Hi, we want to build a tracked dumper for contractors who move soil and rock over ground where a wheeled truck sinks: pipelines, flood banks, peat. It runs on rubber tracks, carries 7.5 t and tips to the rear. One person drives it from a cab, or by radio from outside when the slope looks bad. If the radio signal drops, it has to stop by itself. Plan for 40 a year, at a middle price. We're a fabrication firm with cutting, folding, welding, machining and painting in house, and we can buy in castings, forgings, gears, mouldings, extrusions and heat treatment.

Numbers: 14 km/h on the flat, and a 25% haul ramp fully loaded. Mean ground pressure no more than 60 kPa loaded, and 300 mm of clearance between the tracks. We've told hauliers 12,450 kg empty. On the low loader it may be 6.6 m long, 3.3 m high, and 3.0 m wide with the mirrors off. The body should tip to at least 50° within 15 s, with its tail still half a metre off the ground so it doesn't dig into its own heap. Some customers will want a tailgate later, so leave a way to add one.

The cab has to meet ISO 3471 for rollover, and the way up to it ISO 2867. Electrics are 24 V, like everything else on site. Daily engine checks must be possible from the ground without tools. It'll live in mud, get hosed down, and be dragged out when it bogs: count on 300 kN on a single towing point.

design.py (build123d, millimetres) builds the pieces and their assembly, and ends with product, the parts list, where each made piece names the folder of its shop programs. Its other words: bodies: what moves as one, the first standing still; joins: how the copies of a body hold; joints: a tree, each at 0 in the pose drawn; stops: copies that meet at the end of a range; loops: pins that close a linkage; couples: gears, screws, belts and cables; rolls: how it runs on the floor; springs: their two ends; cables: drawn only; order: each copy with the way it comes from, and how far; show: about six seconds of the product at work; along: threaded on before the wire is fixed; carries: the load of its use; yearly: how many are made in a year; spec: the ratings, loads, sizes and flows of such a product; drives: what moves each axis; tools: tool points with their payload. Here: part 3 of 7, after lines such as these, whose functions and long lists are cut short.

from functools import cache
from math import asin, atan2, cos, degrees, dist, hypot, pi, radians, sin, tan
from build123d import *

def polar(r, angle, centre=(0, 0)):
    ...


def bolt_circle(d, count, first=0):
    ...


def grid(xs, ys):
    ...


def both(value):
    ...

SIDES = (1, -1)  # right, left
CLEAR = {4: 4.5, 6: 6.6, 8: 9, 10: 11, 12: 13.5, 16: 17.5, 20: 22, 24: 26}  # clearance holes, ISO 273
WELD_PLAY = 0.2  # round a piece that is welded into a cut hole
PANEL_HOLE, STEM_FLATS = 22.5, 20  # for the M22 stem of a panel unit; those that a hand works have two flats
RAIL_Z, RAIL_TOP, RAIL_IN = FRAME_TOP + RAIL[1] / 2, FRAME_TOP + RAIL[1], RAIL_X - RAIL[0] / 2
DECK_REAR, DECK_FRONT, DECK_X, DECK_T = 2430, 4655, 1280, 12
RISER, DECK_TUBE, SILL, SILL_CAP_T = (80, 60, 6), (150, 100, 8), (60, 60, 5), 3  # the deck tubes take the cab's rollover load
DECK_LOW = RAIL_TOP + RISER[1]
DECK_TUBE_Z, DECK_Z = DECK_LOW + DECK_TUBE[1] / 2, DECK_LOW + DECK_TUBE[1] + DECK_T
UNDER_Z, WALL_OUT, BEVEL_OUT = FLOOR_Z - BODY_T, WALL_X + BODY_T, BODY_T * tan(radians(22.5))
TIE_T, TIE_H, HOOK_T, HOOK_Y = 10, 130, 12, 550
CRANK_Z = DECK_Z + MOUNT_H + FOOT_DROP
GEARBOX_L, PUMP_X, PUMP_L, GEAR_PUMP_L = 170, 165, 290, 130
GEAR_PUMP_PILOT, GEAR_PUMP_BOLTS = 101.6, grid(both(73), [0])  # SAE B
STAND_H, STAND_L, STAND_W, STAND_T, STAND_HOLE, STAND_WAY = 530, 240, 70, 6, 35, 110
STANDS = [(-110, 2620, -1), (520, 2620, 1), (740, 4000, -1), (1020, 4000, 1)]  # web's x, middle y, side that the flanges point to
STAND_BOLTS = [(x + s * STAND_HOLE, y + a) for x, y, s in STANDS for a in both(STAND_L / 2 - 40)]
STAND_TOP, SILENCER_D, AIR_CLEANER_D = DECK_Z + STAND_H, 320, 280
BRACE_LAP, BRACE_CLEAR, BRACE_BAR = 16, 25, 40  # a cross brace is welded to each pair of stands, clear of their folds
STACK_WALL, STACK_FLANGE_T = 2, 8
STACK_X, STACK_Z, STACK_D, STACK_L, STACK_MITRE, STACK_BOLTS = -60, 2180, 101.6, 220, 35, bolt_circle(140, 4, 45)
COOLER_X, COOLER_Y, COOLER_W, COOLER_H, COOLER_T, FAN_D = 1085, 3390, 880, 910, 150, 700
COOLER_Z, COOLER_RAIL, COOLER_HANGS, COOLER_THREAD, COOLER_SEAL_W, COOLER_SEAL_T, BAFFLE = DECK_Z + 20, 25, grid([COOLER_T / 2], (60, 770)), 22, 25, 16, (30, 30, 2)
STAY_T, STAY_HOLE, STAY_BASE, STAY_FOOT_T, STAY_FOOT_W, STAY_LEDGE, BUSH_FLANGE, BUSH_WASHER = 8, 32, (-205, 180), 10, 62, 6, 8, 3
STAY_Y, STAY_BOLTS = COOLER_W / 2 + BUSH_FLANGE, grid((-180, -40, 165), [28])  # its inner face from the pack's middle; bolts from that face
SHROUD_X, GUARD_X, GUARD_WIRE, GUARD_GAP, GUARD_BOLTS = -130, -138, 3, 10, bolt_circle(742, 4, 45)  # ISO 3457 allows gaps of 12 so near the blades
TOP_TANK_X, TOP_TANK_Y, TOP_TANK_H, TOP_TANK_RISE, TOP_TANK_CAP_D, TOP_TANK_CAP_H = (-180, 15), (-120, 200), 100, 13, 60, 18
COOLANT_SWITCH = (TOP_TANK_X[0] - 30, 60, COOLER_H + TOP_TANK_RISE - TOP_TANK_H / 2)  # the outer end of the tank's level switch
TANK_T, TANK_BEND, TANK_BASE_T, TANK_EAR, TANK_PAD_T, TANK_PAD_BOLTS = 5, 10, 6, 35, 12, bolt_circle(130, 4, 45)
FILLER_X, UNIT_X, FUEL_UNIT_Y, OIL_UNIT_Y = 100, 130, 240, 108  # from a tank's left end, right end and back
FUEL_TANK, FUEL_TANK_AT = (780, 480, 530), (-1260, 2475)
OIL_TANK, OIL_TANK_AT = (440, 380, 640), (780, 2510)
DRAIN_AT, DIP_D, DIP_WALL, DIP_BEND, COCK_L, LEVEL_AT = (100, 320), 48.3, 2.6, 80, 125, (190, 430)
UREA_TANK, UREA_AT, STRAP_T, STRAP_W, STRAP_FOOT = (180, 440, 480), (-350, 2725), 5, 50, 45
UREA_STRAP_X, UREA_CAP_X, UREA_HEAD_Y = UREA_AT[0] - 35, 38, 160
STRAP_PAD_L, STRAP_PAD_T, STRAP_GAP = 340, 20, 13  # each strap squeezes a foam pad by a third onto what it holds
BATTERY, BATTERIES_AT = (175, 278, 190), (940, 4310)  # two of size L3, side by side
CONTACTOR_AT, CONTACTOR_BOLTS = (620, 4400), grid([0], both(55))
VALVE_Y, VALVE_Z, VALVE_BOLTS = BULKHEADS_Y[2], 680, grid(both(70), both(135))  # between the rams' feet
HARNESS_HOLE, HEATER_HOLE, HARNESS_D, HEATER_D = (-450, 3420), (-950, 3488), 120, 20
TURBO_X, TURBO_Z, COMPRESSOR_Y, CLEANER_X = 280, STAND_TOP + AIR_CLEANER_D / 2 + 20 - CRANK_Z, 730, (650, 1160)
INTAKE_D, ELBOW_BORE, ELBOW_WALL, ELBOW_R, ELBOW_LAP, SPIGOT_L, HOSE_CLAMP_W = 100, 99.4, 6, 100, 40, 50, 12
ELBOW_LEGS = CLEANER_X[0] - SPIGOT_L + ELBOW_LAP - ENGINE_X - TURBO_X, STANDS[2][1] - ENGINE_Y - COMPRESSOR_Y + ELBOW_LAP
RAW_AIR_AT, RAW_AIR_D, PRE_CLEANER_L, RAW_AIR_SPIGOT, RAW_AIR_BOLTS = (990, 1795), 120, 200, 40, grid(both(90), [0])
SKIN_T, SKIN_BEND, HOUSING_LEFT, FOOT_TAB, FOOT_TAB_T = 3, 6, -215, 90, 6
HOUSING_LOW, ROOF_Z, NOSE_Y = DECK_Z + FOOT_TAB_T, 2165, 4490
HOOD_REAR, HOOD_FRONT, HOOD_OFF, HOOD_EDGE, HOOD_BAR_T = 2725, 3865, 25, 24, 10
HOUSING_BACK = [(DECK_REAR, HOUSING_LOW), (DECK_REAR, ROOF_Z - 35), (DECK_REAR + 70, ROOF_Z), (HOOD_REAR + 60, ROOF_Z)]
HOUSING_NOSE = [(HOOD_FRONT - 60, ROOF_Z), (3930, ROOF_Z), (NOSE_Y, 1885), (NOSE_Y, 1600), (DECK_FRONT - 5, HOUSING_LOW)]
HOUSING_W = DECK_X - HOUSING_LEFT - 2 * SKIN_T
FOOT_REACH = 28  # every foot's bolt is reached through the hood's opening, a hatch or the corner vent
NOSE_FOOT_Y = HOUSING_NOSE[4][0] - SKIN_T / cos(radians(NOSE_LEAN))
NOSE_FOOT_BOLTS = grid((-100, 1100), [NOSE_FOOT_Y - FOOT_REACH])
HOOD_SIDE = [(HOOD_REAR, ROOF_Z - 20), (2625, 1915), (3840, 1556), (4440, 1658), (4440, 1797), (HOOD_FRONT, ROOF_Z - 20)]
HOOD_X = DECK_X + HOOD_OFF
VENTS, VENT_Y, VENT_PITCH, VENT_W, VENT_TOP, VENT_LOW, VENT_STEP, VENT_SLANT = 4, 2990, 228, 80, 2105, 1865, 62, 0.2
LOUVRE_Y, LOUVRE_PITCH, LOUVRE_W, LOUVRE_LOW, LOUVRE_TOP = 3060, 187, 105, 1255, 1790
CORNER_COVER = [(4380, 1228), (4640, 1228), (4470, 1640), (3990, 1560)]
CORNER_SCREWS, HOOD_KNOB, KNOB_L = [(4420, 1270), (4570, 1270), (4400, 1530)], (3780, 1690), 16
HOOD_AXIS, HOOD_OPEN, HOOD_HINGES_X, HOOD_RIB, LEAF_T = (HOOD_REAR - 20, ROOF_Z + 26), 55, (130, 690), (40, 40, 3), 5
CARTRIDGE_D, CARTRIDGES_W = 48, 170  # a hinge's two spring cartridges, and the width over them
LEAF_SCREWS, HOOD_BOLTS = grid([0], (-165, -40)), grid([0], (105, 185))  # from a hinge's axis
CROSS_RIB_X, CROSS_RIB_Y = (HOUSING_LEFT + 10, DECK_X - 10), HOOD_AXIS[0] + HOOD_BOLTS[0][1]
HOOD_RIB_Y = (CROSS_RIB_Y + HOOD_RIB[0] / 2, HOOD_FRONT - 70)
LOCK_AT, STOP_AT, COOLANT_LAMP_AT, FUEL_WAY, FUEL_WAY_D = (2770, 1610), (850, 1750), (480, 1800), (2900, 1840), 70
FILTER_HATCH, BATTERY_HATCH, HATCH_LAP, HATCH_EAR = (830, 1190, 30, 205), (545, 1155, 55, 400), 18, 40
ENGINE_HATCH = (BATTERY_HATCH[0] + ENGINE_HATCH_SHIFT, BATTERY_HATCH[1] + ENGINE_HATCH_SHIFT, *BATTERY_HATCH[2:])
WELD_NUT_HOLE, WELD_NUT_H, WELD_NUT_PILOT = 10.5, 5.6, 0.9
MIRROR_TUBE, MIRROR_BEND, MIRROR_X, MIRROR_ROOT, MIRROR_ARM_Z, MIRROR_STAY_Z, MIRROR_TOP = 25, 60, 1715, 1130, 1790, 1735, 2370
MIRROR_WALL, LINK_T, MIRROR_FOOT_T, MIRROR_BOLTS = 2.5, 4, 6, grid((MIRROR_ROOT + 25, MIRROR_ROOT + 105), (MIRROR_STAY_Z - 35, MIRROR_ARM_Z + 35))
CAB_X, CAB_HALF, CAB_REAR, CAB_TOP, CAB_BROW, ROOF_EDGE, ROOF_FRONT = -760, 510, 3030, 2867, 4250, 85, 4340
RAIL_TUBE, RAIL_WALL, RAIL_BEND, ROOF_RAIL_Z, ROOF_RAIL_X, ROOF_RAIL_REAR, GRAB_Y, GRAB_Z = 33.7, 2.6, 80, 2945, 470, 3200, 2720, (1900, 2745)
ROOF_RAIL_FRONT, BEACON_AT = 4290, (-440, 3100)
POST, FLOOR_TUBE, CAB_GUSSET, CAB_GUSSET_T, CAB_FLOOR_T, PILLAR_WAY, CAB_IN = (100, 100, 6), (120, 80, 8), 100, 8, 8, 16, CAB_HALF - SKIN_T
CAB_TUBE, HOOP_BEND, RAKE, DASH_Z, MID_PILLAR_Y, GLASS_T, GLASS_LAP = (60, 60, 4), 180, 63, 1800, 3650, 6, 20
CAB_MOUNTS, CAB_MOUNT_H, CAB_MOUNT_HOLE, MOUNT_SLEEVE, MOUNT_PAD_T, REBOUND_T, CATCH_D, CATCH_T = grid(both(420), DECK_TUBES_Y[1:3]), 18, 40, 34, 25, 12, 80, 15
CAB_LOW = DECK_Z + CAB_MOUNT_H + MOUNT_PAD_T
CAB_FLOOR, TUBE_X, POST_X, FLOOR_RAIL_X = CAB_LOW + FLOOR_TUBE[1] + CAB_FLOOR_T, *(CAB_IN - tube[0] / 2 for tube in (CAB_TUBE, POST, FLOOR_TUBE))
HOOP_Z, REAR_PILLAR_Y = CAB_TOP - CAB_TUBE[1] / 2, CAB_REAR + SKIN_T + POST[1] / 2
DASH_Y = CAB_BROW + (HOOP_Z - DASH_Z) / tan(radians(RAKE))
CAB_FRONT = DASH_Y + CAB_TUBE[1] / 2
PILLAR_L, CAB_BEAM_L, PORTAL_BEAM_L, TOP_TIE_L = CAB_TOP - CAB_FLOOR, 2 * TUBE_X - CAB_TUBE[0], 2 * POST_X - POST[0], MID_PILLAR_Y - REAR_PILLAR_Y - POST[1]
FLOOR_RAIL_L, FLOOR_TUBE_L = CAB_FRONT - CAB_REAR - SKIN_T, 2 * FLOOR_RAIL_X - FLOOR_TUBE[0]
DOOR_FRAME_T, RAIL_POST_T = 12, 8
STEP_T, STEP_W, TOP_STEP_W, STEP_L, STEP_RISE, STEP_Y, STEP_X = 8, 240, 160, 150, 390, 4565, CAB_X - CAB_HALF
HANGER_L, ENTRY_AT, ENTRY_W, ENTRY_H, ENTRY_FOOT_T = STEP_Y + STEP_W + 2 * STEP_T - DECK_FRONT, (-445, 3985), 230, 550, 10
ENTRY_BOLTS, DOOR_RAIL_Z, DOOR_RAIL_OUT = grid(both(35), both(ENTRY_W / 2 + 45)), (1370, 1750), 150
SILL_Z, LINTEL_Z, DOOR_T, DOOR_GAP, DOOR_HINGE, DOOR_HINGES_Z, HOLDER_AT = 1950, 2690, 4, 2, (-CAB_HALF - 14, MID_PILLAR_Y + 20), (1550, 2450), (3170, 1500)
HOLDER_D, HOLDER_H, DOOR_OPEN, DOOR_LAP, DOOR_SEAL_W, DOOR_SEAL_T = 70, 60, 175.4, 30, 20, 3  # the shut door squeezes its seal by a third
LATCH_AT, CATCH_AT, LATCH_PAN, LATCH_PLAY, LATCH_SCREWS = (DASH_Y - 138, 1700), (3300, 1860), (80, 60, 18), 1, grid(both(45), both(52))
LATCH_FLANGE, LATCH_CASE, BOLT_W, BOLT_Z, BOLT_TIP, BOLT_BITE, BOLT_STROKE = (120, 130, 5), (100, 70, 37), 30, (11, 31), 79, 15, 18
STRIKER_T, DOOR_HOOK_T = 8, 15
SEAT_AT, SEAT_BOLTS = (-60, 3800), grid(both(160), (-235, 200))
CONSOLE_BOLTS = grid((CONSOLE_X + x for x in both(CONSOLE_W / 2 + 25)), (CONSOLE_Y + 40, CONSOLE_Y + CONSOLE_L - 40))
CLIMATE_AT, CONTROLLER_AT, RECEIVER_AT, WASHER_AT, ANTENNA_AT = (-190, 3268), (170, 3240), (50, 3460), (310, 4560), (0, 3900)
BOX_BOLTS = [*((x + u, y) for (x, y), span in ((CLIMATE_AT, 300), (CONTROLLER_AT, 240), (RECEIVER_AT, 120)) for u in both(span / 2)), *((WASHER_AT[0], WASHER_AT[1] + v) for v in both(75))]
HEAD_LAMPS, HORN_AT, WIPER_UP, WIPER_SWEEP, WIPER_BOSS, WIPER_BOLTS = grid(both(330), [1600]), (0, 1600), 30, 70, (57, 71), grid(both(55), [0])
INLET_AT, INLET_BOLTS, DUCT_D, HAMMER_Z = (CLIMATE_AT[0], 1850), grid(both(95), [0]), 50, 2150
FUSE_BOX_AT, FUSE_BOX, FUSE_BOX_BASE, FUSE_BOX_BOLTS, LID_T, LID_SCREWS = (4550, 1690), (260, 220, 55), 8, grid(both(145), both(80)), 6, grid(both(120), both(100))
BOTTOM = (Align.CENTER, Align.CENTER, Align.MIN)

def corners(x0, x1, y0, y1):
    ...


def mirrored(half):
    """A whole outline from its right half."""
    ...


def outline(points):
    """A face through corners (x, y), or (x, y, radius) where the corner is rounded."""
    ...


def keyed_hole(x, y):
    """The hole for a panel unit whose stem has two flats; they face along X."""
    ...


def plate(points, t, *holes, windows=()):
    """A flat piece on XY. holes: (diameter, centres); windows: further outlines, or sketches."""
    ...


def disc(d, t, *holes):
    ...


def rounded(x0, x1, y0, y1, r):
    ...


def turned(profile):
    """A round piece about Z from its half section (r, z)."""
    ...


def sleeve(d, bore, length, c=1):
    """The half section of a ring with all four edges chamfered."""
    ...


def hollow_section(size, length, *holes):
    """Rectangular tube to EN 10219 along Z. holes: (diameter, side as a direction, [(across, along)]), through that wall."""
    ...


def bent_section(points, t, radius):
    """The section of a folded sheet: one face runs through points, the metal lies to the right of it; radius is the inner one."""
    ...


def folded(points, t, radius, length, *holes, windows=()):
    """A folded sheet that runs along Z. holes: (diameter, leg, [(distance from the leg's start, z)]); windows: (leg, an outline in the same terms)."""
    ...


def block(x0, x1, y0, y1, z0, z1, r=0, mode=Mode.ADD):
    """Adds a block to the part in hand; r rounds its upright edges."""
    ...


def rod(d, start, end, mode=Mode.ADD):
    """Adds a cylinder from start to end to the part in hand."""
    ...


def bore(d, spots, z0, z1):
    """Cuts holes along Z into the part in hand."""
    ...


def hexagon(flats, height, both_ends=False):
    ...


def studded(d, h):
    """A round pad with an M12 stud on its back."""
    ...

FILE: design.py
def make_gear_pump():
    with BuildPart() as part:
        rod(GEAR_PUMP_PILOT - 0.05, (0, 0, -9), (0, 0, 10))
        block(-90, 90, -60, 60, 0, 20, 40)
        block(-52, 52, -70, 70, 20, GEAR_PUMP_L, 35)
        bore(CLEAR[12], GEAR_PUMP_BOLTS, 0, 20)
    return part.part


def make_stand():
    ends = (40, STAND_L - 40)
    return folded([(STAND_W, 0), (0, 0), (0, STAND_H), (STAND_W, STAND_H)], STAND_T, 15, STAND_L,
                  (CLEAR[10], 0, grid([STAND_W - STAND_HOLE], ends)), (CLEAR[10], 2, grid([STAND_HOLE], ends)), (STAND_WAY, 1, [(STAND_H / 2, STAND_L / 2)]))


def cross_brace(stands):
    """A frame with both its diagonals, from web to web of a pair of stands."""
    w, h = (stands[1][0] - stands[0][0]) / 2 + BRACE_LAP, STAND_H / 2 - BRACE_CLEAR
    u, v = w - BRACE_BAR, h - BRACE_BAR
    du, dv = (BRACE_BAR / 2 * hypot(u, v) / side for side in (v, u))
    windows = [*([(s * du, 0, 10), (s * u, dv - v, 10), (s * u, v - dv, 10)] for s in SIDES), *([(0, s * dv, 10), (du - u, s * v, 10), (u - du, s * v, 10)] for s in SIDES)]
    return plate(rounded(-w, w, -h, h, 8), STAND_T, windows=windows)


def make_silencer_brace():
    return cross_brace(STANDS[:2])


def make_cleaner_brace():
    return cross_brace(STANDS[2:])


def can(d, x0, x1, feet):
    """Adds a drum along X on feet at z = 0, each with two tapped holes."""
    add(Plane((0, 0, d / 2 + 20), z_dir=(1, 0, 0)) * turned([(0, x0), (d / 2, x0, 35), (d / 2, x1, 35), (0, x1)]))
    for x in sorted({x for x, _ in feet}):
        block(x - 20, x + 20, -100, 100, 0, d / 2)
        rod(d + 10, (x - 15, 0, d / 2 + 20), (x + 15, 0, d / 2 + 20))
    bore(10, feet, 0, 25)


SILENCER_FEET = [(x, y - STANDS[0][1]) for x, y in STAND_BOLTS[:4]]
CLEANER_FEET = [(x, y - STANDS[2][1]) for x, y in STAND_BOLTS[4:]]


def make_aftertreatment():
    top = STACK_Z - STAND_TOP
    with BuildPart() as part:
        can(SILENCER_D, -180, 720, SILENCER_FEET)
        rod(100, (640, 0, 180), (640, 200, 180))
        rod(STACK_D, (STACK_X, 0, 200), (STACK_X, 0, top))
        rod(165, (STACK_X, 0, top - 14), (STACK_X, 0, top))
        rod(50, (200, 0, 180), (200, 195, 180))  # urea doser
        bore(STACK_D - 4, [(STACK_X, 0)], 200, top)
        bore(8, [(STACK_X + x, y) for x, y in STACK_BOLTS], top - 14, top)
    return part.part


def make_stack_flange():
    return disc(165, STACK_FLANGE_T, (STACK_D - 8, [(0, 0)]), (CLEAR[8], STACK_BOLTS))


def make_stack_tube():
    with BuildPart() as part:
        add(turned(corners(STACK_D / 2 - STACK_WALL, STACK_D / 2, 0, STACK_L + STACK_D)))
        split(bisect_by=Plane((0, 0, STACK_L), z_dir=(-sin(radians(STACK_MITRE)), 0, cos(radians(STACK_MITRE)))), keep=Keep.BOTTOM)
    return part.part


def make_air_cleaner():
    z, spigot, (raw_x, raw_z) = AIR_CLEANER_D / 2 + 20, CLEANER_X[0] - SPIGOT_L, (RAW_AIR_AT[0], RAW_AIR_AT[1] - STAND_TOP)
    with BuildPart() as part:
        can(AIR_CLEANER_D, *CLEANER_X, CLEANER_FEET)
        rod(INTAKE_D, (spigot, 0, z), (CLEANER_X[0], 0, z))
        rod(RAW_AIR_D, (raw_x, 0, raw_z), (raw_x, PRE_CLEANER_L, raw_z))  # pre-cleaner
        rod(INTAKE_D - 8, (spigot, 0, z), (raw_x, 0, z), Mode.SUBTRACT)
        rod(RAW_AIR_D - 8, (raw_x, 0, raw_z), (raw_x, PRE_CLEANER_L, raw_z), Mode.SUBTRACT)
    return part.part


def make_intake_elbow():
    """About the corner of its centre line; its ends are stretched over the spigots, and the hump lets the engine rock on its mounts."""
    with BuildPart() as part:
        add(bent_tube([(ELBOW_LEGS[0], 0, 0), (0, 0, 0), (0, -ELBOW_LEGS[1], 0)], ELBOW_BORE + 2 * ELBOW_WALL, ELBOW_WALL, ELBOW_R))
        with Locations(Plane((0, -ELBOW_R - 20, 0), z_dir=(0, 1, 0))):
            Torus(INTAKE_D / 2 + 2, 10 + ELBOW_WALL)
            Torus(INTAKE_D / 2 + 2, 10, mode=Mode.SUBTRACT)
        rod(ELBOW_BORE, (0, -ELBOW_R, 0), (0, -ELBOW_LEGS[1], 0), Mode.SUBTRACT)
    return part.part


def make_hose_clamp():
    """Drawn tight, 0.3 into the rubber."""
    r, half = ELBOW_BORE / 2 + ELBOW_WALL - 0.3, HOSE_CLAMP_W / 2
    with BuildPart() as part:
        add(turned(corners(r, r + 0.8, -half, half)))
        block(-12, 12, r + 0.4, r + 12, -half, half, 2)
        rod(8, (12, r + 7, 0), (20, r + 7, 0))
    return part.part


def make_engine_inlet():
    """A rain hood that is open below."""
    with BuildPart() as part:
        add(sensor(150, 150, 90, 2 * RAW_AIR_BOLTS[0][0]))
        rod(RAW_AIR_D, (0, 0, 0), (0, 0, -RAW_AIR_SPIGOT))
        block(-69, 69, -69, 75, 5, 87, mode=Mode.SUBTRACT)
        bore(RAW_AIR_D - 8, [(0, 0)], -RAW_AIR_SPIGOT, 5)
    return part.part


def make_cooler():
    """Water, charge air and oil cores side by side between two rails, with header tank, shroud and fan."""
    w, z, top = COOLER_W / 2, COOLER_H / 2, COOLER_H + TOP_TANK_RISE
    cap = sum(TOP_TANK_X) / 2, sum(TOP_TANK_Y) / 2
    with BuildPart() as part:
        for low in (0, COOLER_H - 80):
            block(0, COOLER_T, -w, w, low, low + 80)
        block(10, COOLER_T - 10, -w, w, 70, COOLER_H - 70)
        for s in SIDES:
            block(0, COOLER_T, *sorted((s * w, s * (w - COOLER_RAIL))), 0, COOLER_H)
            for x, height in COOLER_HANGS:
                rod(12, (x, s * w, height), (x, s * (w - COOLER_THREAD), height), Mode.SUBTRACT)
        block(*TOP_TANK_X, *TOP_TANK_Y, top - TOP_TANK_H, top, 10)
        rod(TOP_TANK_CAP_D, (*cap, top), (*cap, top + TOP_TANK_CAP_H))  # filler with pressure cap
        rod(24, COOLANT_SWITCH, (TOP_TANK_X[0] + 10, *COOLANT_SWITCH[1:]))  # level switch
        block(0, COOLER_T / 2, TOP_TANK_Y[1] - 40, w - COOLER_RAIL, COOLER_H, top, 10)  # duct to the water core
        rod(FAN_D + 20, (SHROUD_X, 0, z), (12, 0, z))
        rod(FAN_D + 12, (SHROUD_X, 0, z), (10, 0, z), Mode.SUBTRACT)
        block(GUARD_X, SHROUD_X + 2, -FAN_D / 2 - 8, FAN_D / 2 + 8, z - 35, z + 35)
        for u, v in GUARD_BOLTS:
            rod(26, (GUARD_X, u, z + v), (GUARD_X + 24, u, z + v))
            rod(8, (GUARD_X, u, z + v), (GUARD_X + 18, u, z + v), Mode.SUBTRACT)
        rod(120, (-270, 0, z), (-100, 0, z))  # hydraulic motor
        rod(27, (-285, 25, z + 28), (-270, 25, z + 28))  # its relief and make-up valve
        rod(200, (-110, 0, z), (-30, 0, z))
        with Locations(*(Pos(-70, 0, z) * Rot(360 * k / 7, 0, 0) * Rot(0, 0, 28) for k in range(7))):
            Box(5, 130, FAN_D / 2 - 12, align=BOTTOM)
    return part.part


def make_fan_guard():
    """Wire rings on eight spokes, four of which end in eyes."""
    rim, pitch = FAN_D / 2 + 10, GUARD_WIRE + GUARD_GAP
    radii = [rim - k * pitch for k in range(23)]
    with BuildPart() as part:
        with BuildSketch():
            for r in radii:
                Circle(r)
                Circle(r - GUARD_WIRE, mode=Mode.SUBTRACT)
            with PolarLocations((rim + radii[-1] - GUARD_WIRE) / 2, 8):
                Rectangle(rim - radii[-1], 2 * GUARD_WIRE)
            with Locations(*GUARD_BOLTS):
                Circle(13)
                Circle(CLEAR[8] / 2, mode=Mode.SUBTRACT)
        extrude(amount=GUARD_WIRE)
    return part.part


COOLER_HOLES = [(x, COOLER_Z - DECK_Z + z) for x, z in COOLER_HANGS]


def make_cooler_stay():
    """Drawn in (x, z), from the pack's inner face and the deck."""
    (x, top), (left, right) = COOLER_HOLES[1], STAY_BASE
    return plate([(left, STAY_FOOT_T), (right, STAY_FOOT_T), (right, 60), (x + 45, top + 40, 30), (x - 45, top + 40, 30), (left, 60)], STAY_T, (STAY_HOLE, COOLER_HOLES))


def make_stay_foot():
    """The stay stands on its edge at y = 0."""
    edge = -STAY_T - STAY_LEDGE
    return plate(rounded(*STAY_BASE, edge, edge + STAY_FOOT_W, 4), STAY_FOOT_T, (CLEAR[10], STAY_BOLTS))


BUSH_L = 2 * BUSH_FLANGE + STAY_T + BUSH_WASHER


def make_cooler_bush():
    """Its bolt is drawn tight on the steel sleeve and washer."""
    r, neck = 25, STAY_HOLE / 2
    return turned([(6.25, 0), (r, 0), (r, BUSH_FLANGE), (neck, BUSH_FLANGE), (neck, BUSH_FLANGE + STAY_T), (r, BUSH_FLANGE + STAY_T), (r, BUSH_L), (6.25, BUSH_L)])


BAFFLE_POST_L = COOLER_H - 2 * BAFFLE[1]


def make_baffle_rail():
    return hollow_section(BAFFLE, COOLER_W)


def make_baffle_post():
    return hollow_section(BAFFLE, BAFFLE_POST_L)


def make_cooler_seal():
    """Stuck to the baffle frame; the pack squeezes it by a quarter."""
    w = COOLER_W / 2
    return plate(corners(-w, w, 0, COOLER_H), COOLER_SEAL_T, windows=[corners(COOLER_SEAL_W - w, w - COOLER_SEAL_W, COOLER_SEAL_W, COOLER_H - COOLER_SEAL_W)])

def tank_bolts(size):
    return grid((60, size[0] - 60), (-TANK_EAR / 2, size[1] + TANK_EAR / 2))


def tank_wrap(size, y):
    """Top and front in one; the top takes the filler and the pad."""
    w, l, h = size
    return folded([(0, h), (l, h), (l, 0)], TANK_T, TANK_BEND, w, (60, 0, [(y, FILLER_X)]), (100, 0, [(y, w - UNIT_X)]))


def tank_back(size):
    return plate(corners(0, size[0], 0, size[2] - TANK_T), TANK_T)


def tank_end(size, *holes):
    _, l, h = size
    return plate([(TANK_T, 0), (l - TANK_T, 0), (l - TANK_T, h - TANK_T, TANK_BEND), (TANK_T, h - TANK_T)], TANK_T, *holes)


def tank_base(size):
    return plate(rounded(0, size[0], -TANK_EAR, size[1] + TANK_EAR, 15), TANK_BASE_T, (CLEAR[10], tank_bolts(size)), (22, [DRAIN_AT]))


def make_fuel_tank_wrap():
    return tank_wrap(FUEL_TANK, FUEL_UNIT_Y)


def make_fuel_tank_back():
    return tank_back(FUEL_TANK)


def make_fuel_tank_end():
    return tank_end(FUEL_TANK)


def make_fuel_tank_base():
    return tank_base(FUEL_TANK)


def make_oil_tank_wrap():
    return tank_wrap(OIL_TANK, OIL_UNIT_Y)


def make_oil_tank_back():
    return tank_back(OIL_TANK)


def make_oil_tank_end():
    return tank_end(OIL_TANK)


SUCTION_AT = grid((110, OIL_TANK[1] - 70), [CRANK_Z - DECK_Z - TANK_BASE_T])  # level with the pumps
CASE_DRAIN_AT, DIP_PIPE = (265, SUCTION_AT[0][1] + 75), [(0, 0, 0), (2 * DIP_BEND, 0, 0), (2 * DIP_BEND, 0, 40 - SUCTION_AT[0][1])]


def make_suction_end():
    return tank_end(OIL_TANK, (40, [*SUCTION_AT, CASE_DRAIN_AT]), (22, [LEVEL_AT]))


def make_dip_pipe():
    """Draws from 40 over the tank's floor."""
    return bent_tube(DIP_PIPE, DIP_D, DIP_WALL, DIP_BEND)


def make_suction_cock():
    with BuildPart() as part:
        add(turned([(20, 0), (28, 0), (28, 25), (36, 30), (36, 80), (24, 85), (24, COCK_L), (20, COCK_L)]))
        rod(16, (0, -30, 55), (0, -62, 55))
        block(-9, 9, -66, -60, 45, COCK_L + 40)  # lever
    return part.part


def make_level_switch():
    return turned([(0, -70), (9, -70), (9, 0), (19, 0), (19, 15), (13, 15), (13, 45), (0, 45)])


def make_tank_drain():
    """The boss with its plug."""
    with BuildPart() as part:
        add(turned([(11, 0), (22, 0), (22, 16), (0, 16), (0, 5), (11, 5)]))
        add(Pos(0, 0, 16) * hexagon(27, 10))
    return part.part


def make_oil_tank_base():
    return tank_base(OIL_TANK)


def make_tank_pad():
    return disc(160, TANK_PAD_T, (100, [(0, 0)]), (8, TANK_PAD_BOLTS))


def make_filler():
    return turned([(30, 0), (36, 0), (36, 40), (48, 40), (48, 70, 8), (0, 70), (0, 45), (30, 45)])


def make_hose_stub():
    return turned([(20, 0), (30, 0), (30, 15), (24, 15), (24, 50), (20, 50)])


def tank_unit(d, depth, head):
    with BuildPart() as part:
        add(turned([(0, -depth), (d / 2, -depth), (d / 2, 0), (78, 0), (78, 10), (48, 10), (48, head, 10), (0, head)]))
        bore(CLEAR[8], TANK_PAD_BOLTS, 0, 10)
    return part.part


def make_return_filter():
    return tank_unit(95, 300, 90)


def make_fuel_sender():
    return tank_unit(40, FUEL_TANK[2] - 20, 50)


def make_urea_tank():
    w, l, h = UREA_TANK
    with BuildPart() as part:
        Box(w, l, h, align=BOTTOM)
        fillet(part.edges(), 25)
        rod(70, (UREA_CAP_X, -130, h - 10), (UREA_CAP_X, -130, h + 45))  # filler
        rod(80, (UREA_CAP_X, UREA_HEAD_Y, h - 10), (UREA_CAP_X, UREA_HEAD_Y, h + 35))  # pump head
    return part.part


STRAP_BEND, STRAP_HOLE = 8, 15


def strap_line(width, height, inset=0):
    """A hat over something of that size: its inner face, or a line that lies inset into the metal."""
    return mirrored([(width / 2 + STRAP_T + STRAP_FOOT, inset), (width / 2 + inset, inset), (width / 2 + inset, height + inset)])


def strap(width, height):
    return folded(strap_line(width, height), STRAP_T, STRAP_BEND, STRAP_W, (CLEAR[10], 0, [(STRAP_HOLE, STRAP_W / 2)]), (CLEAR[10], 4, [(STRAP_T + STRAP_FOOT - STRAP_HOLE, STRAP_W / 2)]))


TRAY_T = 3
TRAY_ROOM = 2 * TRAY_T + 0.6
BATTERY_X = (BATTERY[0] + TRAY_ROOM) / 2 + 1
STRAP_SPANS = (UREA_TANK[1] + 20, 4 * BATTERY_X + 10)
UREA_STRAP, BATTERY_STRAP = zip(STRAP_SPANS, (size[2] + TRAY_T + STRAP_GAP for size in (UREA_TANK, BATTERY)))
STRAP_BOLTS = [*((UREA_STRAP_X, UREA_AT[1] + y) for y in both(STRAP_SPANS[0] / 2 + STRAP_T + STRAP_FOOT - STRAP_HOLE)),
               *((BATTERIES_AT[0] + x, BATTERIES_AT[1]) for x in both(STRAP_SPANS[1] / 2 + STRAP_T + STRAP_FOOT - STRAP_HOLE))]


def make_urea_strap():
    return strap(*UREA_STRAP)


def make_battery_strap():
    return strap(*BATTERY_STRAP)


def make_strap_pad():
    return plate(corners(-STRAP_PAD_L / 2, STRAP_PAD_L / 2, -STRAP_W / 2, STRAP_W / 2), STRAP_PAD_T)


def pan(w, l, h, t, radius):
    """A sheet with all four edges folded up; w and l are outside sizes, and the corners are relieved."""
    flat = 2 * (radius + t + 1)
    with BuildPart() as part:
        for plane, span, length in ((Plane.XZ, w, l), (Plane.YZ, l, w)):
            with BuildSketch(plane):
                add(bent_section(mirrored([(span / 2, h), (span / 2, 0)]), t, radius))
            extrude(amount=(length - flat) / 2, both=True)
        for x, y in grid(both(w / 2), both(l / 2)):
            block(x - flat / 2, x + flat / 2, y - flat / 2, y + flat / 2, 0, h, mode=Mode.SUBTRACT)
    return part.part


def make_battery_tray():
    return pan(BATTERY[0] + TRAY_ROOM, BATTERY[1] + TRAY_ROOM, 35, TRAY_T, 4)


def make_urea_cradle():
    return pan(UREA_TANK[0] + TRAY_ROOM, UREA_TANK[1] + TRAY_ROOM, 60, TRAY_T, 4)


def make_battery():
    w, l, h = BATTERY
    with BuildPart() as part:
        Box(w, l, h, align=BOTTOM)
        fillet(part.edges(), 5)
        for y in both(l / 2 - 35):
            rod(18, (w / 2 - 35, y, h), (w / 2 - 35, y, h + 18))
    return part.part


def make_contactor():
    with BuildPart() as part:
        block(-30, 30, -70, 70, 0, 5, 12)
        rod(70, (0, 0, 5), (0, 0, 85))
        for y in both(20):
            rod(10, (0, y, 85), (0, y, 105))
        bore(CLEAR[10], CONTACTOR_BOLTS, 0, 5)
    return part.part


def make_valve_block():
    """Z stands off the bulkhead."""
    with BuildPart() as part:
        block(-90, 90, -150, 150, 0, 10, 8)
        block(-90, 90, -115, 120, 10, 140, 5)
        for y in both(50):  # solenoids
            rod(45, (-160, y, 95), (-90, y, 95))
        bore(CLEAR[10], VALVE_BOLTS, 0, 10)
    return part.part


def sensor(w, l, h, span, screw=8):
    """A sealed housing on a foot with two holes, span apart along X."""
    with BuildPart() as part:
        block(-span / 2 - 12, span / 2 + 12, -l / 2, l / 2, 0, 5, 6)
        block(-w / 2, w / 2, -l / 2, l / 2, 5, h, 6)
        bore(CLEAR[screw], grid(both(span / 2), [0]), 0, 5)
    return part.part


def make_camera():
    with BuildPart() as part:
        add(sensor(56, 60, 70, 80))
        rod(30, (0, -38, 42), (0, 0, 42))
    return part.part


def make_reversing_alarm():
    return sensor(100, 70, 55, 2 * VALVE_BOLTS[0][0], 10)


def make_body_switch():
    """Senses the tie between the runners when the body is down."""
    return sensor(40, 40, UNDER_Z - TIE_H - 8 - RAIL_TOP, 80)


# ---------------------------------------------------------------- engine housing
def hatch_screws(hatch):
    x0, x1, start, end = hatch
    return grid((x0 - HATCH_EAR / 2, x1 + HATCH_EAR / 2), (start + 25, end - 25))


def hatch_holes(hatch, leg):
    return CLEAR[8], leg, [(u, x - HOUSING_LEFT - SKIN_T) for x, u in hatch_screws(hatch)]


def hatch_window(hatch, leg):
    return leg, rounded(*hatch[2:], *(x - HOUSING_LEFT - SKIN_T for x in hatch[:2]), 20)


def hatch_cover(hatch):
    x0, x1, start, end = hatch
    return plate(rounded(x0 - HATCH_EAR, x1 + HATCH_EAR, start - HATCH_LAP, end + HATCH_LAP, 15), SKIN_T, (CLEAR[8], hatch_screws(hatch)))


def make_filter_hatch():
    """Over the oil tank's filler and return filter."""
    return hatch_cover(FILTER_HATCH)


def make_battery_hatch():
    """The engine hatch beside it is the same."""
    return hatch_cover(BATTERY_HATCH)


def nut_bar(screws):
    """Backs the sheet under a pair of screws, and takes their threads."""
    half = dist(*screws[:2]) / 2
    return plate(rounded(-15, 15, -half - 15, half + 15, 5), HOOD_BAR_T, (8, grid([0], both(half))))


def make_short_nut_bar():
    """For the filter hatch, the hood's hinges and the mirror's foot, whose screws have the same pitch."""
    return nut_bar(MIRROR_BOLTS)


def make_long_nut_bar():
    return nut_bar(hatch_screws(BATTERY_HATCH))


def make_weld_nut():
    """DIN 929, M8; its pilot centres it in the sheet."""
    with BuildPart() as part:
        add(hexagon(14, WELD_NUT_H))
        rod(WELD_NUT_HOLE - WELD_PLAY, (0, 0, 0), (0, 0, -WELD_NUT_PILOT))
        Hole(4)
    return part.part


def make_housing_back():
    return folded(HOUSING_BACK, SKIN_T, SKIN_BEND, HOUSING_W, (180, 2, [(STANDS[0][1] - HOUSING_BACK[2][0], STACK_X - HOUSING_LEFT - SKIN_T)]),
                  (CLEAR[8], 2, [(HOOD_AXIS[0] + y - HOUSING_BACK[2][0], x - HOUSING_LEFT - SKIN_T) for x in HOOD_HINGES_X for _, y in LEAF_SCREWS]),
                  hatch_holes(FILTER_HATCH, 2), windows=[hatch_window(FILTER_HATCH, 2)])


def make_housing_nose():
    spot = lambda x, z: (HOUSING_NOSE[2][1] - z, x - HOUSING_LEFT - SKIN_T)
    return folded(HOUSING_NOSE, SKIN_T, SKIN_BEND, HOUSING_W,
                  (CLEAR[8], 2, [spot(*p) for p in MIRROR_BOLTS] + [spot(RAW_AIR_AT[0] + x, RAW_AIR_AT[1]) for x, _ in RAW_AIR_BOLTS]), (RAW_AIR_D + 2, 2, [spot(*RAW_AIR_AT)]),
                  (PANEL_HOLE, 2, [spot(*COOLANT_LAMP_AT)]), (40, 1, grid((200, 300, 400), range(250, 1300, 100))), hatch_holes(BATTERY_HATCH, 3), hatch_holes(ENGINE_HATCH, 3),
                  windows=[hatch_window(BATTERY_HATCH, 3), hatch_window(ENGINE_HATCH, 3), (2, keyed_hole(*spot(*STOP_AT)))])


def make_housing_side():
    louvres = [rounded(y - LOUVRE_W / 2, y + LOUVRE_W / 2, LOUVRE_LOW, LOUVRE_TOP - 55 * k, 12) for k in range(VENTS) for y in [LOUVRE_Y + k * LOUVRE_PITCH]]
    behind_hood = [(2985, 1847, 20), (3700, 1640, 20), (3780, 2090, 20), (2985, 2090, 20)]  # within the cooler's seal
    corner_vent = [(3960, 1500, 8), (4030, 1255, 8), (4290, 1255, 8)]
    element = AIR_CLEANER_D + 10, [(STANDS[2][1], STAND_TOP + AIR_CLEANER_D / 2 + 20)]  # the air filter comes out here, behind the hood
    return plate(HOUSING_BACK[:-1] + HOUSING_NOSE[1:], SKIN_T, (WELD_NUT_HOLE, CORNER_SCREWS), element, windows=[*louvres, behind_hood, corner_vent, keyed_hole(*LOCK_AT)])


def make_housing_wall():
    """Toward the cab; fuel and urea lines pass through it."""
    return plate(HOUSING_BACK[:-1] + HOUSING_NOSE[1:], SKIN_T, (FUEL_WAY_D, [FUEL_WAY]))


def make_housing_foot():
    return plate(rounded(-FOOT_REACH, 16, -FOOT_TAB / 2, FOOT_TAB / 2, 4), FOOT_TAB_T, (CLEAR[10], [(0, 0)]))


def make_nose_foot():
    """From wall to wall; it stiffens the nose under the two hatches."""
    return plate(corners(HOUSING_LEFT, DECK_X, NOSE_FOOT_Y - 50, NOSE_FOOT_Y), FOOT_TAB_T, (CLEAR[10], NOSE_FOOT_BOLTS))


def make_hood_bar():
    return plate(corners(HOUSING_LEFT + SKIN_T, DECK_X - SKIN_T, -20, 20), HOOD_BAR_T)


def make_hood():
    """Built in the machine's axes: the top, and the faceted side with its edges turned in."""
    side, top = Plane.YZ.offset(HOOD_X), HOOD_SIDE[0][1]
    with BuildPart() as part:
        with BuildSketch(Plane.XZ.offset(-HOOD_REAR)):
            add(bent_section([(HOOD_X, top), (HOOD_X, ROOF_Z), (HOUSING_LEFT - 8, ROOF_Z), (HOUSING_LEFT - 8, ROOF_Z - 35)], SKIN_T, SKIN_BEND))
        extrude(amount=HOOD_REAR - HOOD_FRONT)
        with BuildSketch(side):
            add(outline(HOOD_SIDE))
            for k in range(VENTS):
                y, low = VENT_Y + k * VENT_PITCH, VENT_LOW - k * VENT_STEP
                foot = y - VENT_SLANT * (VENT_TOP - low)
                add(outline([(foot - VENT_W / 2, low + 12, 8), (foot + VENT_W / 2, low - 12, 8), (y + VENT_W / 2, VENT_TOP, 8), (y - VENT_W / 2, VENT_TOP, 8)]), mode=Mode.SUBTRACT)
            with Locations(HOOD_KNOB):
                Circle(CLEAR[8] / 2, mode=Mode.SUBTRACT)
        extrude(amount=SKIN_T)
        for a, b, short in ((*HOOD_SIDE[1:3], 170), (*HOOD_SIDE[2:4], 40)):  # the knob's boss passes between the two
            way = (Vector(0, *b) - Vector(0, *a)).normalized()
            with BuildSketch(Plane(Vector(HOOD_X, *a) + way * 8, way.cross(Vector(1, 0, 0)), way)):
                add(bent_section([(-10, 0), (4, 0), polar(HOOD_EDGE, 50, (4, 0))], SKIN_T, SKIN_BEND))
            extrude(amount=dist(a, b) - short)
        bore(CLEAR[8], [(x, HOOD_AXIS[0] + y) for x in HOOD_HINGES_X for _, y in HOOD_BOLTS], ROOF_Z, ROOF_Z + SKIN_T)
    return part.part


def make_cross_rib():
    return hollow_section(HOOD_RIB, CROSS_RIB_X[1] - CROSS_RIB_X[0], *((CLEAR[8], (0, s), [(0, x - CROSS_RIB_X[0]) for x in HOOD_HINGES_X]) for s in SIDES))


def make_hood_rib():
    return hollow_section(HOOD_RIB, HOOD_RIB_Y[1] - HOOD_RIB_Y[0], *((CLEAR[8], (0, s), [(0, HOOD_AXIS[0] + HOOD_BOLTS[1][1] - HOOD_RIB_Y[0])]) for s in SIDES))


def make_hinge_base():
    """The counterbalance hinge's fixed leaf with its two spring cartridges, about their axis."""
    low = ROOF_Z - HOOD_AXIS[1]
    with BuildPart() as part:
        block(-20, 20, LEAF_SCREWS[0][1] - 15, -28, low, low + LEAF_T)
        block(-45, 45, -55, -28, low, low + LEAF_T)
        for s in SIDES:
            rod(CARTRIDGE_D, (s * 20.1, 0, 0), (s * CARTRIDGES_W / 2, 0, 0))
            block(*sorted((s * 20.1, s * 45)), -40, 0, low, low + 14)
        rod(16.1, (-70, 0, 0), (70, 0, 0), Mode.SUBTRACT)
        bore(CLEAR[8], LEAF_SCREWS, low, low + LEAF_T)
    return part.part


def make_hinge_leaf():
    low = ROOF_Z + SKIN_T - HOOD_AXIS[1]
    with BuildPart() as part:
        rod(44, (-20, 0, 0), (20, 0, 0))
        rod(16, (-69, 0, 0), (69, 0, 0))
        block(-20, 20, 0, HOOD_BOLTS[1][1] + 15, low, low + LEAF_T)
        block(-20, 20, 0, HOOD_BOLTS[0][1] - 20, low, low + 16)
        bore(CLEAR[8], HOOD_BOLTS, low, low + LEAF_T)
    return part.part


def make_star_knob():
    """DIN 6336, M8."""
    with BuildPart() as part:
        add(turned([(0, -KNOB_L), (4, -KNOB_L), (4, 0), (8, 0), (8, 10), (16, 12), (16, 21, 4), (0, 21)]))
        bore(8, bolt_circle(35, 7), 10, 21)
    return part.part


def make_corner_cover():
    return plate([(*p, 6) for p in CORNER_COVER], SKIN_T, (CLEAR[8], CORNER_SCREWS))


HOOD_BOSS_PROFILE = [(4, 0), (10.5, 0), (11, 0.5), (11, HOOD_OFF - 0.5), (10.5, HOOD_OFF), (4, HOOD_OFF)]


def make_hood_boss():
    return turned(HOOD_BOSS_PROFILE)


@cache
def make_button_screw(length):
    """ISO 7380, M8."""
    with BuildPart() as part:
        add(turned([(0, -length), (4, -length), (4, 0), (7, 0), (7, 0.7), (6.2, 1.9), (3, 4.4), (0, 4.4)]))
        with BuildSketch(Plane.XY.offset(4.4)):
            RegularPolygon(2.5, 6, major_radius=False)
        extrude(amount=-2.6, mode=Mode.SUBTRACT)
    return part.part


def panel_unit(*head):
    """Something that a ring nut holds in a panel; head is its half section above the panel."""
    return turned([(0, -25), (11, -25), (11, 0), *head])


def keyed_unit(*head):
    """The same with two flats on its stem, so that it can't turn in its hole."""
    with BuildPart() as part:
        add(panel_unit(*head))
        for s in SIDES:
            block(*sorted((s * STEM_FLATS / 2, s * 12)), -11, 11, -25, 0, mode=Mode.SUBTRACT)
    return part.part


def make_lock():
    return keyed_unit((15, 0), (14, 5), (0, 5))


def make_stop_button():
    return keyed_unit((15, 0), (15, 14), (10, 14), (10, 22), (20, 22), (20, 34, 8), (0, 36))


def make_coolant_lamp():
    return panel_unit((15, 0), (15, 10, 3), (0, 12))


def make_ring_nut():
    return turned(sleeve(30, 22, 8))


def bent_tube(points, d, wall, radius):
    with BuildPart() as part:
        with BuildLine() as path:
            FilletPolyline(*points, radius=radius)
        with BuildSketch(Plane(points[0], z_dir=Vector(points[1]) - Vector(points[0]))):
            Circle(d / 2)
            Circle(d / 2 - wall, mode=Mode.SUBTRACT)
        sweep(path=path.wire())
    return part.part


MIRROR_ARM = [(0, 0, 0), (MIRROR_X - MIRROR_ROOT, 0, 0), (MIRROR_X - MIRROR_ROOT, 0, MIRROR_TOP - MIRROR_ARM_Z)]
STAY_L = MIRROR_X - MIRROR_ROOT - 90


def make_mirror_arm():
    return bent_tube(MIRROR_ARM, MIRROR_TUBE, MIRROR_WALL, MIRROR_BEND)


def make_mirror_stay():
    return turned(corners(MIRROR_TUBE / 2 - MIRROR_WALL, MIRROR_TUBE / 2, 0, STAY_L))


def make_mirror_link():
    return plate(corners(-20, 20, MIRROR_TUBE / 2, MIRROR_ARM_Z - MIRROR_STAY_Z - MIRROR_TUBE / 2), LINK_T)


def make_mirror_foot():
    return plate(rounded(MIRROR_ROOT, MIRROR_ROOT + 130, MIRROR_STAY_Z - 52, MIRROR_ARM_Z + 52, 10), MIRROR_FOOT_T, (CLEAR[8], MIRROR_BOLTS))


def mirror_head(face):
    """The glass looks to the rear; the clamp lies on Z."""
    with BuildPart() as part:
        with BuildSketch(Plane.XZ.offset(18)):
            add(face)
        extrude(amount=35)
        fillet(part.faces().sort_by(Axis.Y)[-1].edges(), 15)
        block(-20, 20, -20, 18, -30, 30, 5)
        Hole(MIRROR_TUBE / 2)
    return part.part


def make_mirror():
    return mirror_head(outline(rounded(-72, 72, -160, 160, 30)))


def make_round_mirror():
    return mirror_head(Circle(105))


# ---------------------------------------------------------------- cab
def rake_y(z, inset=0):
    """Where the windscreen's face, or a line inset behind it, stands at that height."""
    return DASH_Y - (z - DASH_Z) / tan(radians(RAKE)) + (CAB_TUBE[1] / 2 - inset) / sin(radians(RAKE))


KNEE_Z = DASH_Z + CAB_TUBE[1] / 2 * tan(radians(45 - RAKE / 2))
SCREEN = Plane((CAB_X, CAB_FRONT, KNEE_Z), (-1, 0, 0), (0, sin(radians(RAKE)), cos(radians(RAKE))))  # Y runs up the windscreen
SCREEN_TOP = (CAB_TOP - KNEE_Z) / sin(radians(RAKE)) - (HOOP_BEND + CAB_TUBE[1] / 2) * tan(radians(RAKE / 2))
HEADER_UP, BROW_UP = SCREEN_TOP - 32, (CAB_TOP - KNEE_Z - SKIN_T * cos(radians(RAKE))) / sin(radians(RAKE))  # glass and brow meet on the header
HOOP = [(MID_PILLAR_Y + POST[1] / 2, HOOP_Z, 0), (CAB_BROW, HOOP_Z, 0), (DASH_Y, DASH_Z, 0), (DASH_Y, CAB_FLOOR, 0)]


def make_floor_rail():
    return hollow_section(FLOOR_TUBE, FLOOR_RAIL_L)


def make_floor_tube():
    return hollow_section(FLOOR_TUBE, FLOOR_TUBE_L)


def make_mount_pad():
    return plate(rounded(-55, CAB_IN - CAB_MOUNTS[0][0] - 10, -60, 60, 10), MOUNT_PAD_T, (24, [(0, 0)]))


def make_cab_mount():
    """The upper rubber with its steel sleeve, against which the bolt is drawn tight."""
    r, neck, low = MOUNT_SLEEVE / 2, CAB_MOUNT_HOLE / 2 - 0.2, DECK_LOW - REBOUND_T - DECK_Z
    return turned([(12.5, low), (r, low), (r, -DECK_T), (neck, -DECK_T), (neck, 0), (50, 0), (46, CAB_MOUNT_H), (12.5, CAB_MOUNT_H)])


def make_rebound_ring():
    return turned(corners(MOUNT_SLEEVE / 2, CATCH_D / 2 - 3, 0, REBOUND_T))


def make_catch_washer():
    return disc(CATCH_D, CATCH_T, (CLEAR[24], [(0, 0)]))


def make_cab_floor():
    shifted = lambda spots, place: [(place[0] + u, place[1] + v) for u, v in spots]
    return plate(corners(-CAB_IN, CAB_IN, CAB_REAR + SKIN_T, CAB_FRONT), CAB_FLOOR_T, (HARNESS_D, shifted((HARNESS_HOLE, HEATER_HOLE), (-CAB_X, 0))),
                 (8, shifted(SEAT_BOLTS, SEAT_AT) + shifted(ENTRY_BOLTS, ENTRY_AT) + CONSOLE_BOLTS + BOX_BOLTS))


def make_cab_hoop():
    w, h, wall = CAB_TUBE
    with BuildPart() as part:
        with BuildLine() as path:
            FilletPolyline(*HOOP, radius=HOOP_BEND)
        with BuildSketch(Plane(HOOP[0], (0, 1, 0), (1, 0, 0))):
            RectangleRounded(w, h, 2 * wall)
            RectangleRounded(w - 2 * wall, h - 2 * wall, wall, mode=Mode.SUBTRACT)
        sweep(path=path.wire())
    return part.part


def make_cab_pillar():
    """A cable can leave it at half its height, where it is not bent."""
    return hollow_section(POST, PILLAR_L, (PILLAR_WAY, (-1, 0), [(0, PILLAR_L / 2)]))


def make_portal_beam():
    return hollow_section(POST, PORTAL_BEAM_L)


def make_top_tie():
    return hollow_section(POST, TOP_TIE_L)


def make_cab_gusset():
    return plate([(0, 0), (CAB_GUSSET, 0), (CAB_GUSSET, 10), (10, CAB_GUSSET), (0, CAB_GUSSET)], CAB_GUSSET_T)


def make_cab_beam():
    return hollow_section(CAB_TUBE, CAB_BEAM_L)


def front_light(low, grow=0):
    """The opening ahead of the middle pillar."""
    rear, inset, top, r = MID_PILLAR_Y + 70 - grow, 80 - grow, LINTEL_Z + grow, 40 + grow
    knee = [(rake_y(DASH_Z, inset), low - grow, r), (rake_y(DASH_Z, inset), DASH_Z, r)] if low < DASH_Z else [(rake_y(low - grow, inset), low - grow, r)]
    return [(rear, low - grow, r), *knee, (rake_y(top, inset), top, r), (rear, top, r)]


def rear_light(grow=0):
    return rounded(REAR_PILLAR_Y + 55 - grow, MID_PILLAR_Y - 70 + grow, SILL_Z - grow, LINTEL_Z + grow, 40 + grow)


def back_light(grow=0):
    return rounded(-400 - grow, 400 + grow, SILL_Z - grow, LINTEL_Z + grow, 40 + grow)


CAB_SIDE = [(CAB_REAR, CAB_LOW), (CAB_FRONT, CAB_LOW), (CAB_FRONT, KNEE_Z, 10), (rake_y(CAB_TOP), CAB_TOP), (CAB_REAR, CAB_TOP)]
DOOR_LOW = CAB_FLOOR + 20


def make_cab_right_wall():
    return plate(CAB_SIDE, SKIN_T, (WELD_NUT_HOLE, [(FUSE_BOX_AT[0] + y, FUSE_BOX_AT[1] + z) for y, z in FUSE_BOX_BOLTS]), windows=[rear_light(), front_light(SILL_Z)])


def latch_window(at):
    """For the pan of a slam latch."""
    u, v = (size / 2 + LATCH_PLAY for size in LATCH_PAN[:2])
    return rounded(at[0] - u, at[0] + u, at[1] - v, at[1] + v, 7)


def latch_screws(at):
    return [(at[0] + u, at[1] + v) for u, v in LATCH_SCREWS]


def make_cab_left_wall():
    return plate(CAB_SIDE, SKIN_T, (CLEAR[12], [HOLDER_AT]), (CLEAR[8], latch_screws(CATCH_AT)), windows=[rear_light(), front_light(DOOR_LOW), latch_window(CATCH_AT)])


def make_catch_bar():
    """Backs the wall from pillar to pillar, and takes the threads of the latch that holds the door open."""
    low, top = (CATCH_AT[1] + v for v in both(-LATCH_FLANGE[1] / 2))
    return plate(corners(REAR_PILLAR_Y + POST[1] / 2, MID_PILLAR_Y - POST[1] / 2, low, top), DOOR_FRAME_T, (8, latch_screws(CATCH_AT)), windows=[latch_window(CATCH_AT)])


def make_cab_back():
    return plate(corners(-CAB_IN, CAB_IN, CAB_LOW, CAB_TOP), SKIN_T, (DUCT_D + 2, [INLET_AT]), (WELD_NUT_HOLE, [(INLET_AT[0] + x, INLET_AT[1]) for x, _ in INLET_BOLTS]), windows=[back_light()])


def make_cab_front():
    return folded([(CAB_FRONT, CAB_LOW), (CAB_FRONT, KNEE_Z), polar(75, 180 - RAKE, (CAB_FRONT, KNEE_Z))], SKIN_T, SKIN_BEND, 2 * CAB_HALF,
                  (PANEL_HOLE, 0, [(z - CAB_LOW, CAB_HALF + x) for x, z in (*HEAD_LAMPS, HORN_AT)]), (PANEL_HOLE, 1, [(WIPER_UP, CAB_HALF)]),
                  (CLEAR[8], 1, [(WIPER_UP, CAB_HALF + x) for x, _ in WIPER_BOLTS]))


def make_cab_brow():
    """Closes the front from the header up to the roof."""
    return plate(corners(-CAB_HALF, CAB_HALF, HEADER_UP + 3, BROW_UP), SKIN_T)


ROOF_REAR = CAB_REAR - 10
ROOF_Y = (ROOF_REAR + ROOF_FRONT) / 2


def make_cab_roof():
    """Lies rim up, as it is folded."""
    with BuildPart() as part:
        add(pan(2 * CAB_HALF + 20, ROOF_FRONT - ROOF_REAR, ROOF_EDGE, SKIN_T, SKIN_BEND))
        bore(PANEL_HOLE, [(x, ROOF_Y - y) for x, y in (BEACON_AT, ANTENNA_AT)], 0, SKIN_T)
    return part.part


def make_windscreen():
    return plate(rounded(5 - CAB_HALF, CAB_HALF - 5, 78, HEADER_UP, 15), GLASS_T)


def make_back_glass():
    return plate(back_light(GLASS_LAP), GLASS_T)


def make_quarter_glass():
    return plate(rear_light(GLASS_LAP), GLASS_T)


def make_side_glass():
    return plate(front_light(SILL_Z, GLASS_LAP), GLASS_T)


def make_door_glass():
    return plate(front_light(SILL_Z - 50, -30 + GLASS_LAP), GLASS_T)


def make_door():
    return plate(front_light(DOOR_LOW, DOOR_LAP), DOOR_T, windows=[front_light(SILL_Z - 50, -30), latch_window(LATCH_AT)])


def make_door_frame():
    """Stiffens the door from inside."""
    return plate(front_light(DOOR_LOW, -6), DOOR_FRAME_T, (8, latch_screws(LATCH_AT)),
                 windows=[front_light(SILL_Z - 50, -35), rounded(MID_PILLAR_Y + 130, LATCH_AT[0] - 100, DOOR_LOW + 60, SILL_Z - 110, 30), latch_window(LATCH_AT)])


def make_door_seal():
    return plate(front_light(DOOR_LOW, DOOR_LAP - 4), DOOR_SEAL_T, windows=[front_light(DOOR_LOW, DOOR_LAP - 4 - DOOR_SEAL_W)])


BOLT_MID, BOLT_HEEL = sum(BOLT_Z) / 2, 20


def make_door_latch():
    """The slam latch's case, which is screwed on at z = 0. Its paddle lies in the pan that passes through the sheet."""
    (u, v, t), (w, l, h), (pan_w, pan_l, pan_h) = ((x / 2, y / 2, z) for x, y, z in (LATCH_FLANGE, LATCH_CASE, LATCH_PAN))
    with BuildPart() as part:
        block(-u, u, -v, v, 0, t, 10)
        block(-w, w, -l, l, t, h, 5)
        block(-pan_w, pan_w, -pan_l, pan_l, -pan_h, 0, 6)
        block(4 - pan_w, pan_w - 4, 4 - pan_l, pan_l - 4, -pan_h, 0, 2, Mode.SUBTRACT)
        block(2 - pan_w, 10, 7 - pan_l, pan_l - 7, -pan_h, 3 - pan_h)  # paddle
        block(BOLT_HEEL - BOLT_STROKE, w, -BOLT_W / 2 - 0.1, BOLT_W / 2 + 0.1, BOLT_Z[0] - 0.1, BOLT_Z[1] + 0.1, mode=Mode.SUBTRACT)
        rod(10.2, (-w, 0, BOLT_MID), (BOLT_HEEL, 0, BOLT_MID), Mode.SUBTRACT)
        bore(CLEAR[8], LATCH_SCREWS, 0, t)
    return part.part


def make_latch_bolt():
    """Its bevel lets the door slam; the paddle, or the grip at its tail, draws it back."""
    (low, top), back = BOLT_Z, -LATCH_CASE[0] / 2
    with BuildPart() as part:
        with BuildSketch(Plane.XZ):
            add(outline([(BOLT_HEEL, low), (BOLT_TIP, low), (BOLT_TIP, low + 2), (BOLT_TIP - BOLT_STROKE, top), (BOLT_HEEL, top)]))
        extrude(amount=BOLT_W / 2, both=True)
        rod(10, (back, 0, BOLT_MID), (BOLT_HEEL, 0, BOLT_MID))
        rod(14, (back - 27, 0, BOLT_MID), (back, 0, BOLT_MID))
        rod(16, (back - 27, -35, BOLT_MID), (back - 27, 35, BOLT_MID))
    return part.part


def make_striker():
    """Stands on the hoop; the bolt snaps in behind it."""
    edge = LATCH_AT[0] + BOLT_TIP - BOLT_BITE - DASH_Y + CAB_TUBE[1] / 2
    return plate([(0, -35), (0, 35), (edge, 35, 8), (edge, -35, 8)], STRIKER_T)


def make_door_hook():
    """Drawn as it lies with the door open: X runs rearward from the wall's latch, and Y out from the wall."""
    lean, tip, throat, barb = radians(180 - DOOR_OPEN), BOLT_TIP - BOLT_BITE, BOLT_TIP + 5, BOLT_Z[0] - 0.5
    axis_off = -CAB_HALF - DOOR_HINGE[0]
    on_door = lambda x: (x, axis_off + (axis_off - DOOR_GAP - DOOR_T) / cos(lean) + (DOOR_HINGE[1] - CATCH_AT[0] + x) * tan(lean))
    return plate([(tip, barb - STRIKER_T, 4), (throat + 20, barb - STRIKER_T, 10), on_door(throat + 45), on_door(throat), (throat, barb, 3), (tip, barb)], DOOR_HOOK_T)


def make_door_holder():
    return studded(HOLDER_D, HOLDER_H)


def make_hinge_post():
    """The half of a weld-on hinge that stands on the wall."""
    with BuildPart() as part:
        rod(20, (0, 0, -60), (0, 0, 0))
        rod(11.9, (0, 0, 0), (0, 0, 40))
        block(0, 14, -7, 7, -60, 0)
    return part.part

def make_hinge_socket():
    with BuildPart() as part:
        rod(20, (0, 0, 0), (0, 0, 60))
        block(0, 12, 0, 20, 0, 60)
        bore(12, [(0, 0)], 0, 42)
    return part.part


ROOF_RAIL = [(-ROOF_RAIL_X, ROOF_RAIL_FRONT, 0), (-ROOF_RAIL_X, ROOF_RAIL_REAR, 0), (ROOF_RAIL_X, ROOF_RAIL_REAR, 0), (ROOF_RAIL_X, ROOF_RAIL_FRONT, 0)]
DOOR_RAIL = [(0, 0, DOOR_RAIL_Z[0]), (0, DOOR_RAIL_OUT, DOOR_RAIL_Z[0]), (0, DOOR_RAIL_OUT, DOOR_RAIL_Z[1]), (0, 0, DOOR_RAIL_Z[1])]
ENTRY_RAIL = [(0, -ENTRY_W / 2, 0), (0, -ENTRY_W / 2, ENTRY_H), (0, ENTRY_W / 2, ENTRY_H), (0, ENTRY_W / 2, 0)]
GRAB_RAIL = [(0, CAB_REAR, GRAB_Z[0]), (0, GRAB_Y, GRAB_Z[0]), (0, GRAB_Y, GRAB_Z[1]), (0, CAB_REAR, GRAB_Z[1])]
CAB_MIRROR_ARM = [(0, 0, 0), (-200, 0, 0), (-200, 0, 430)]


def make_roof_rail():
    return bent_tube(ROOF_RAIL, RAIL_TUBE, RAIL_WALL, RAIL_BEND)


def make_rail_post():
    return plate(mirrored([(60, CAB_TOP + SKIN_T), (60, CAB_TOP + SKIN_T + 6), (25, ROOF_RAIL_Z - RAIL_TUBE / 2)]), RAIL_POST_T)


def make_grab_rail():
    return bent_tube(GRAB_RAIL, RAIL_TUBE, RAIL_WALL, RAIL_BEND)


def make_cab_mirror_arm():
    return bent_tube(CAB_MIRROR_ARM, MIRROR_TUBE, MIRROR_WALL, MIRROR_BEND)


def make_door_rail():
    return bent_tube(DOOR_RAIL, RAIL_TUBE, RAIL_WALL, RAIL_BEND)


def make_entry_rail():
    """Just inside the doorway; it is unbolted to take the seat out."""
    return bent_tube(ENTRY_RAIL, RAIL_TUBE, RAIL_WALL, RAIL_BEND)


def make_entry_foot():
    x, y = (v + 15 for v in ENTRY_BOLTS[0])
    return plate(rounded(-x, x, -y, y, 12), ENTRY_FOOT_T, (CLEAR[8], ENTRY_BOLTS))


STEPS_Z = [CAB_FLOOR - k * STEP_RISE - STEP_T for k in (1, 2)]
HANGER_X, HANGER_Z = STEP_X + STEP_L - SILL[0], DECK_LOW + SILL[1] / 2


def make_step_hanger():
    return hollow_section(SILL, HANGER_L)


def make_step_side():
    return plate([(0, DECK_LOW, 8), (STEP_L, DECK_LOW, 8), (STEP_L, STEPS_Z[1] - 10, 8), (0, STEPS_Z[1] - 10, 8)], STEP_T)


def tread(width, rows):
    return plate(corners(0, STEP_L, 0, width), STEP_T, (30, grid((STEP_L * k / 3 for k in (1, 2)), [width * k / (rows + 1) for k in range(1, rows + 1)])))


def make_step():
    return tread(STEP_W, 4)


def make_top_step():
    return tread(TOP_STEP_W, 2)
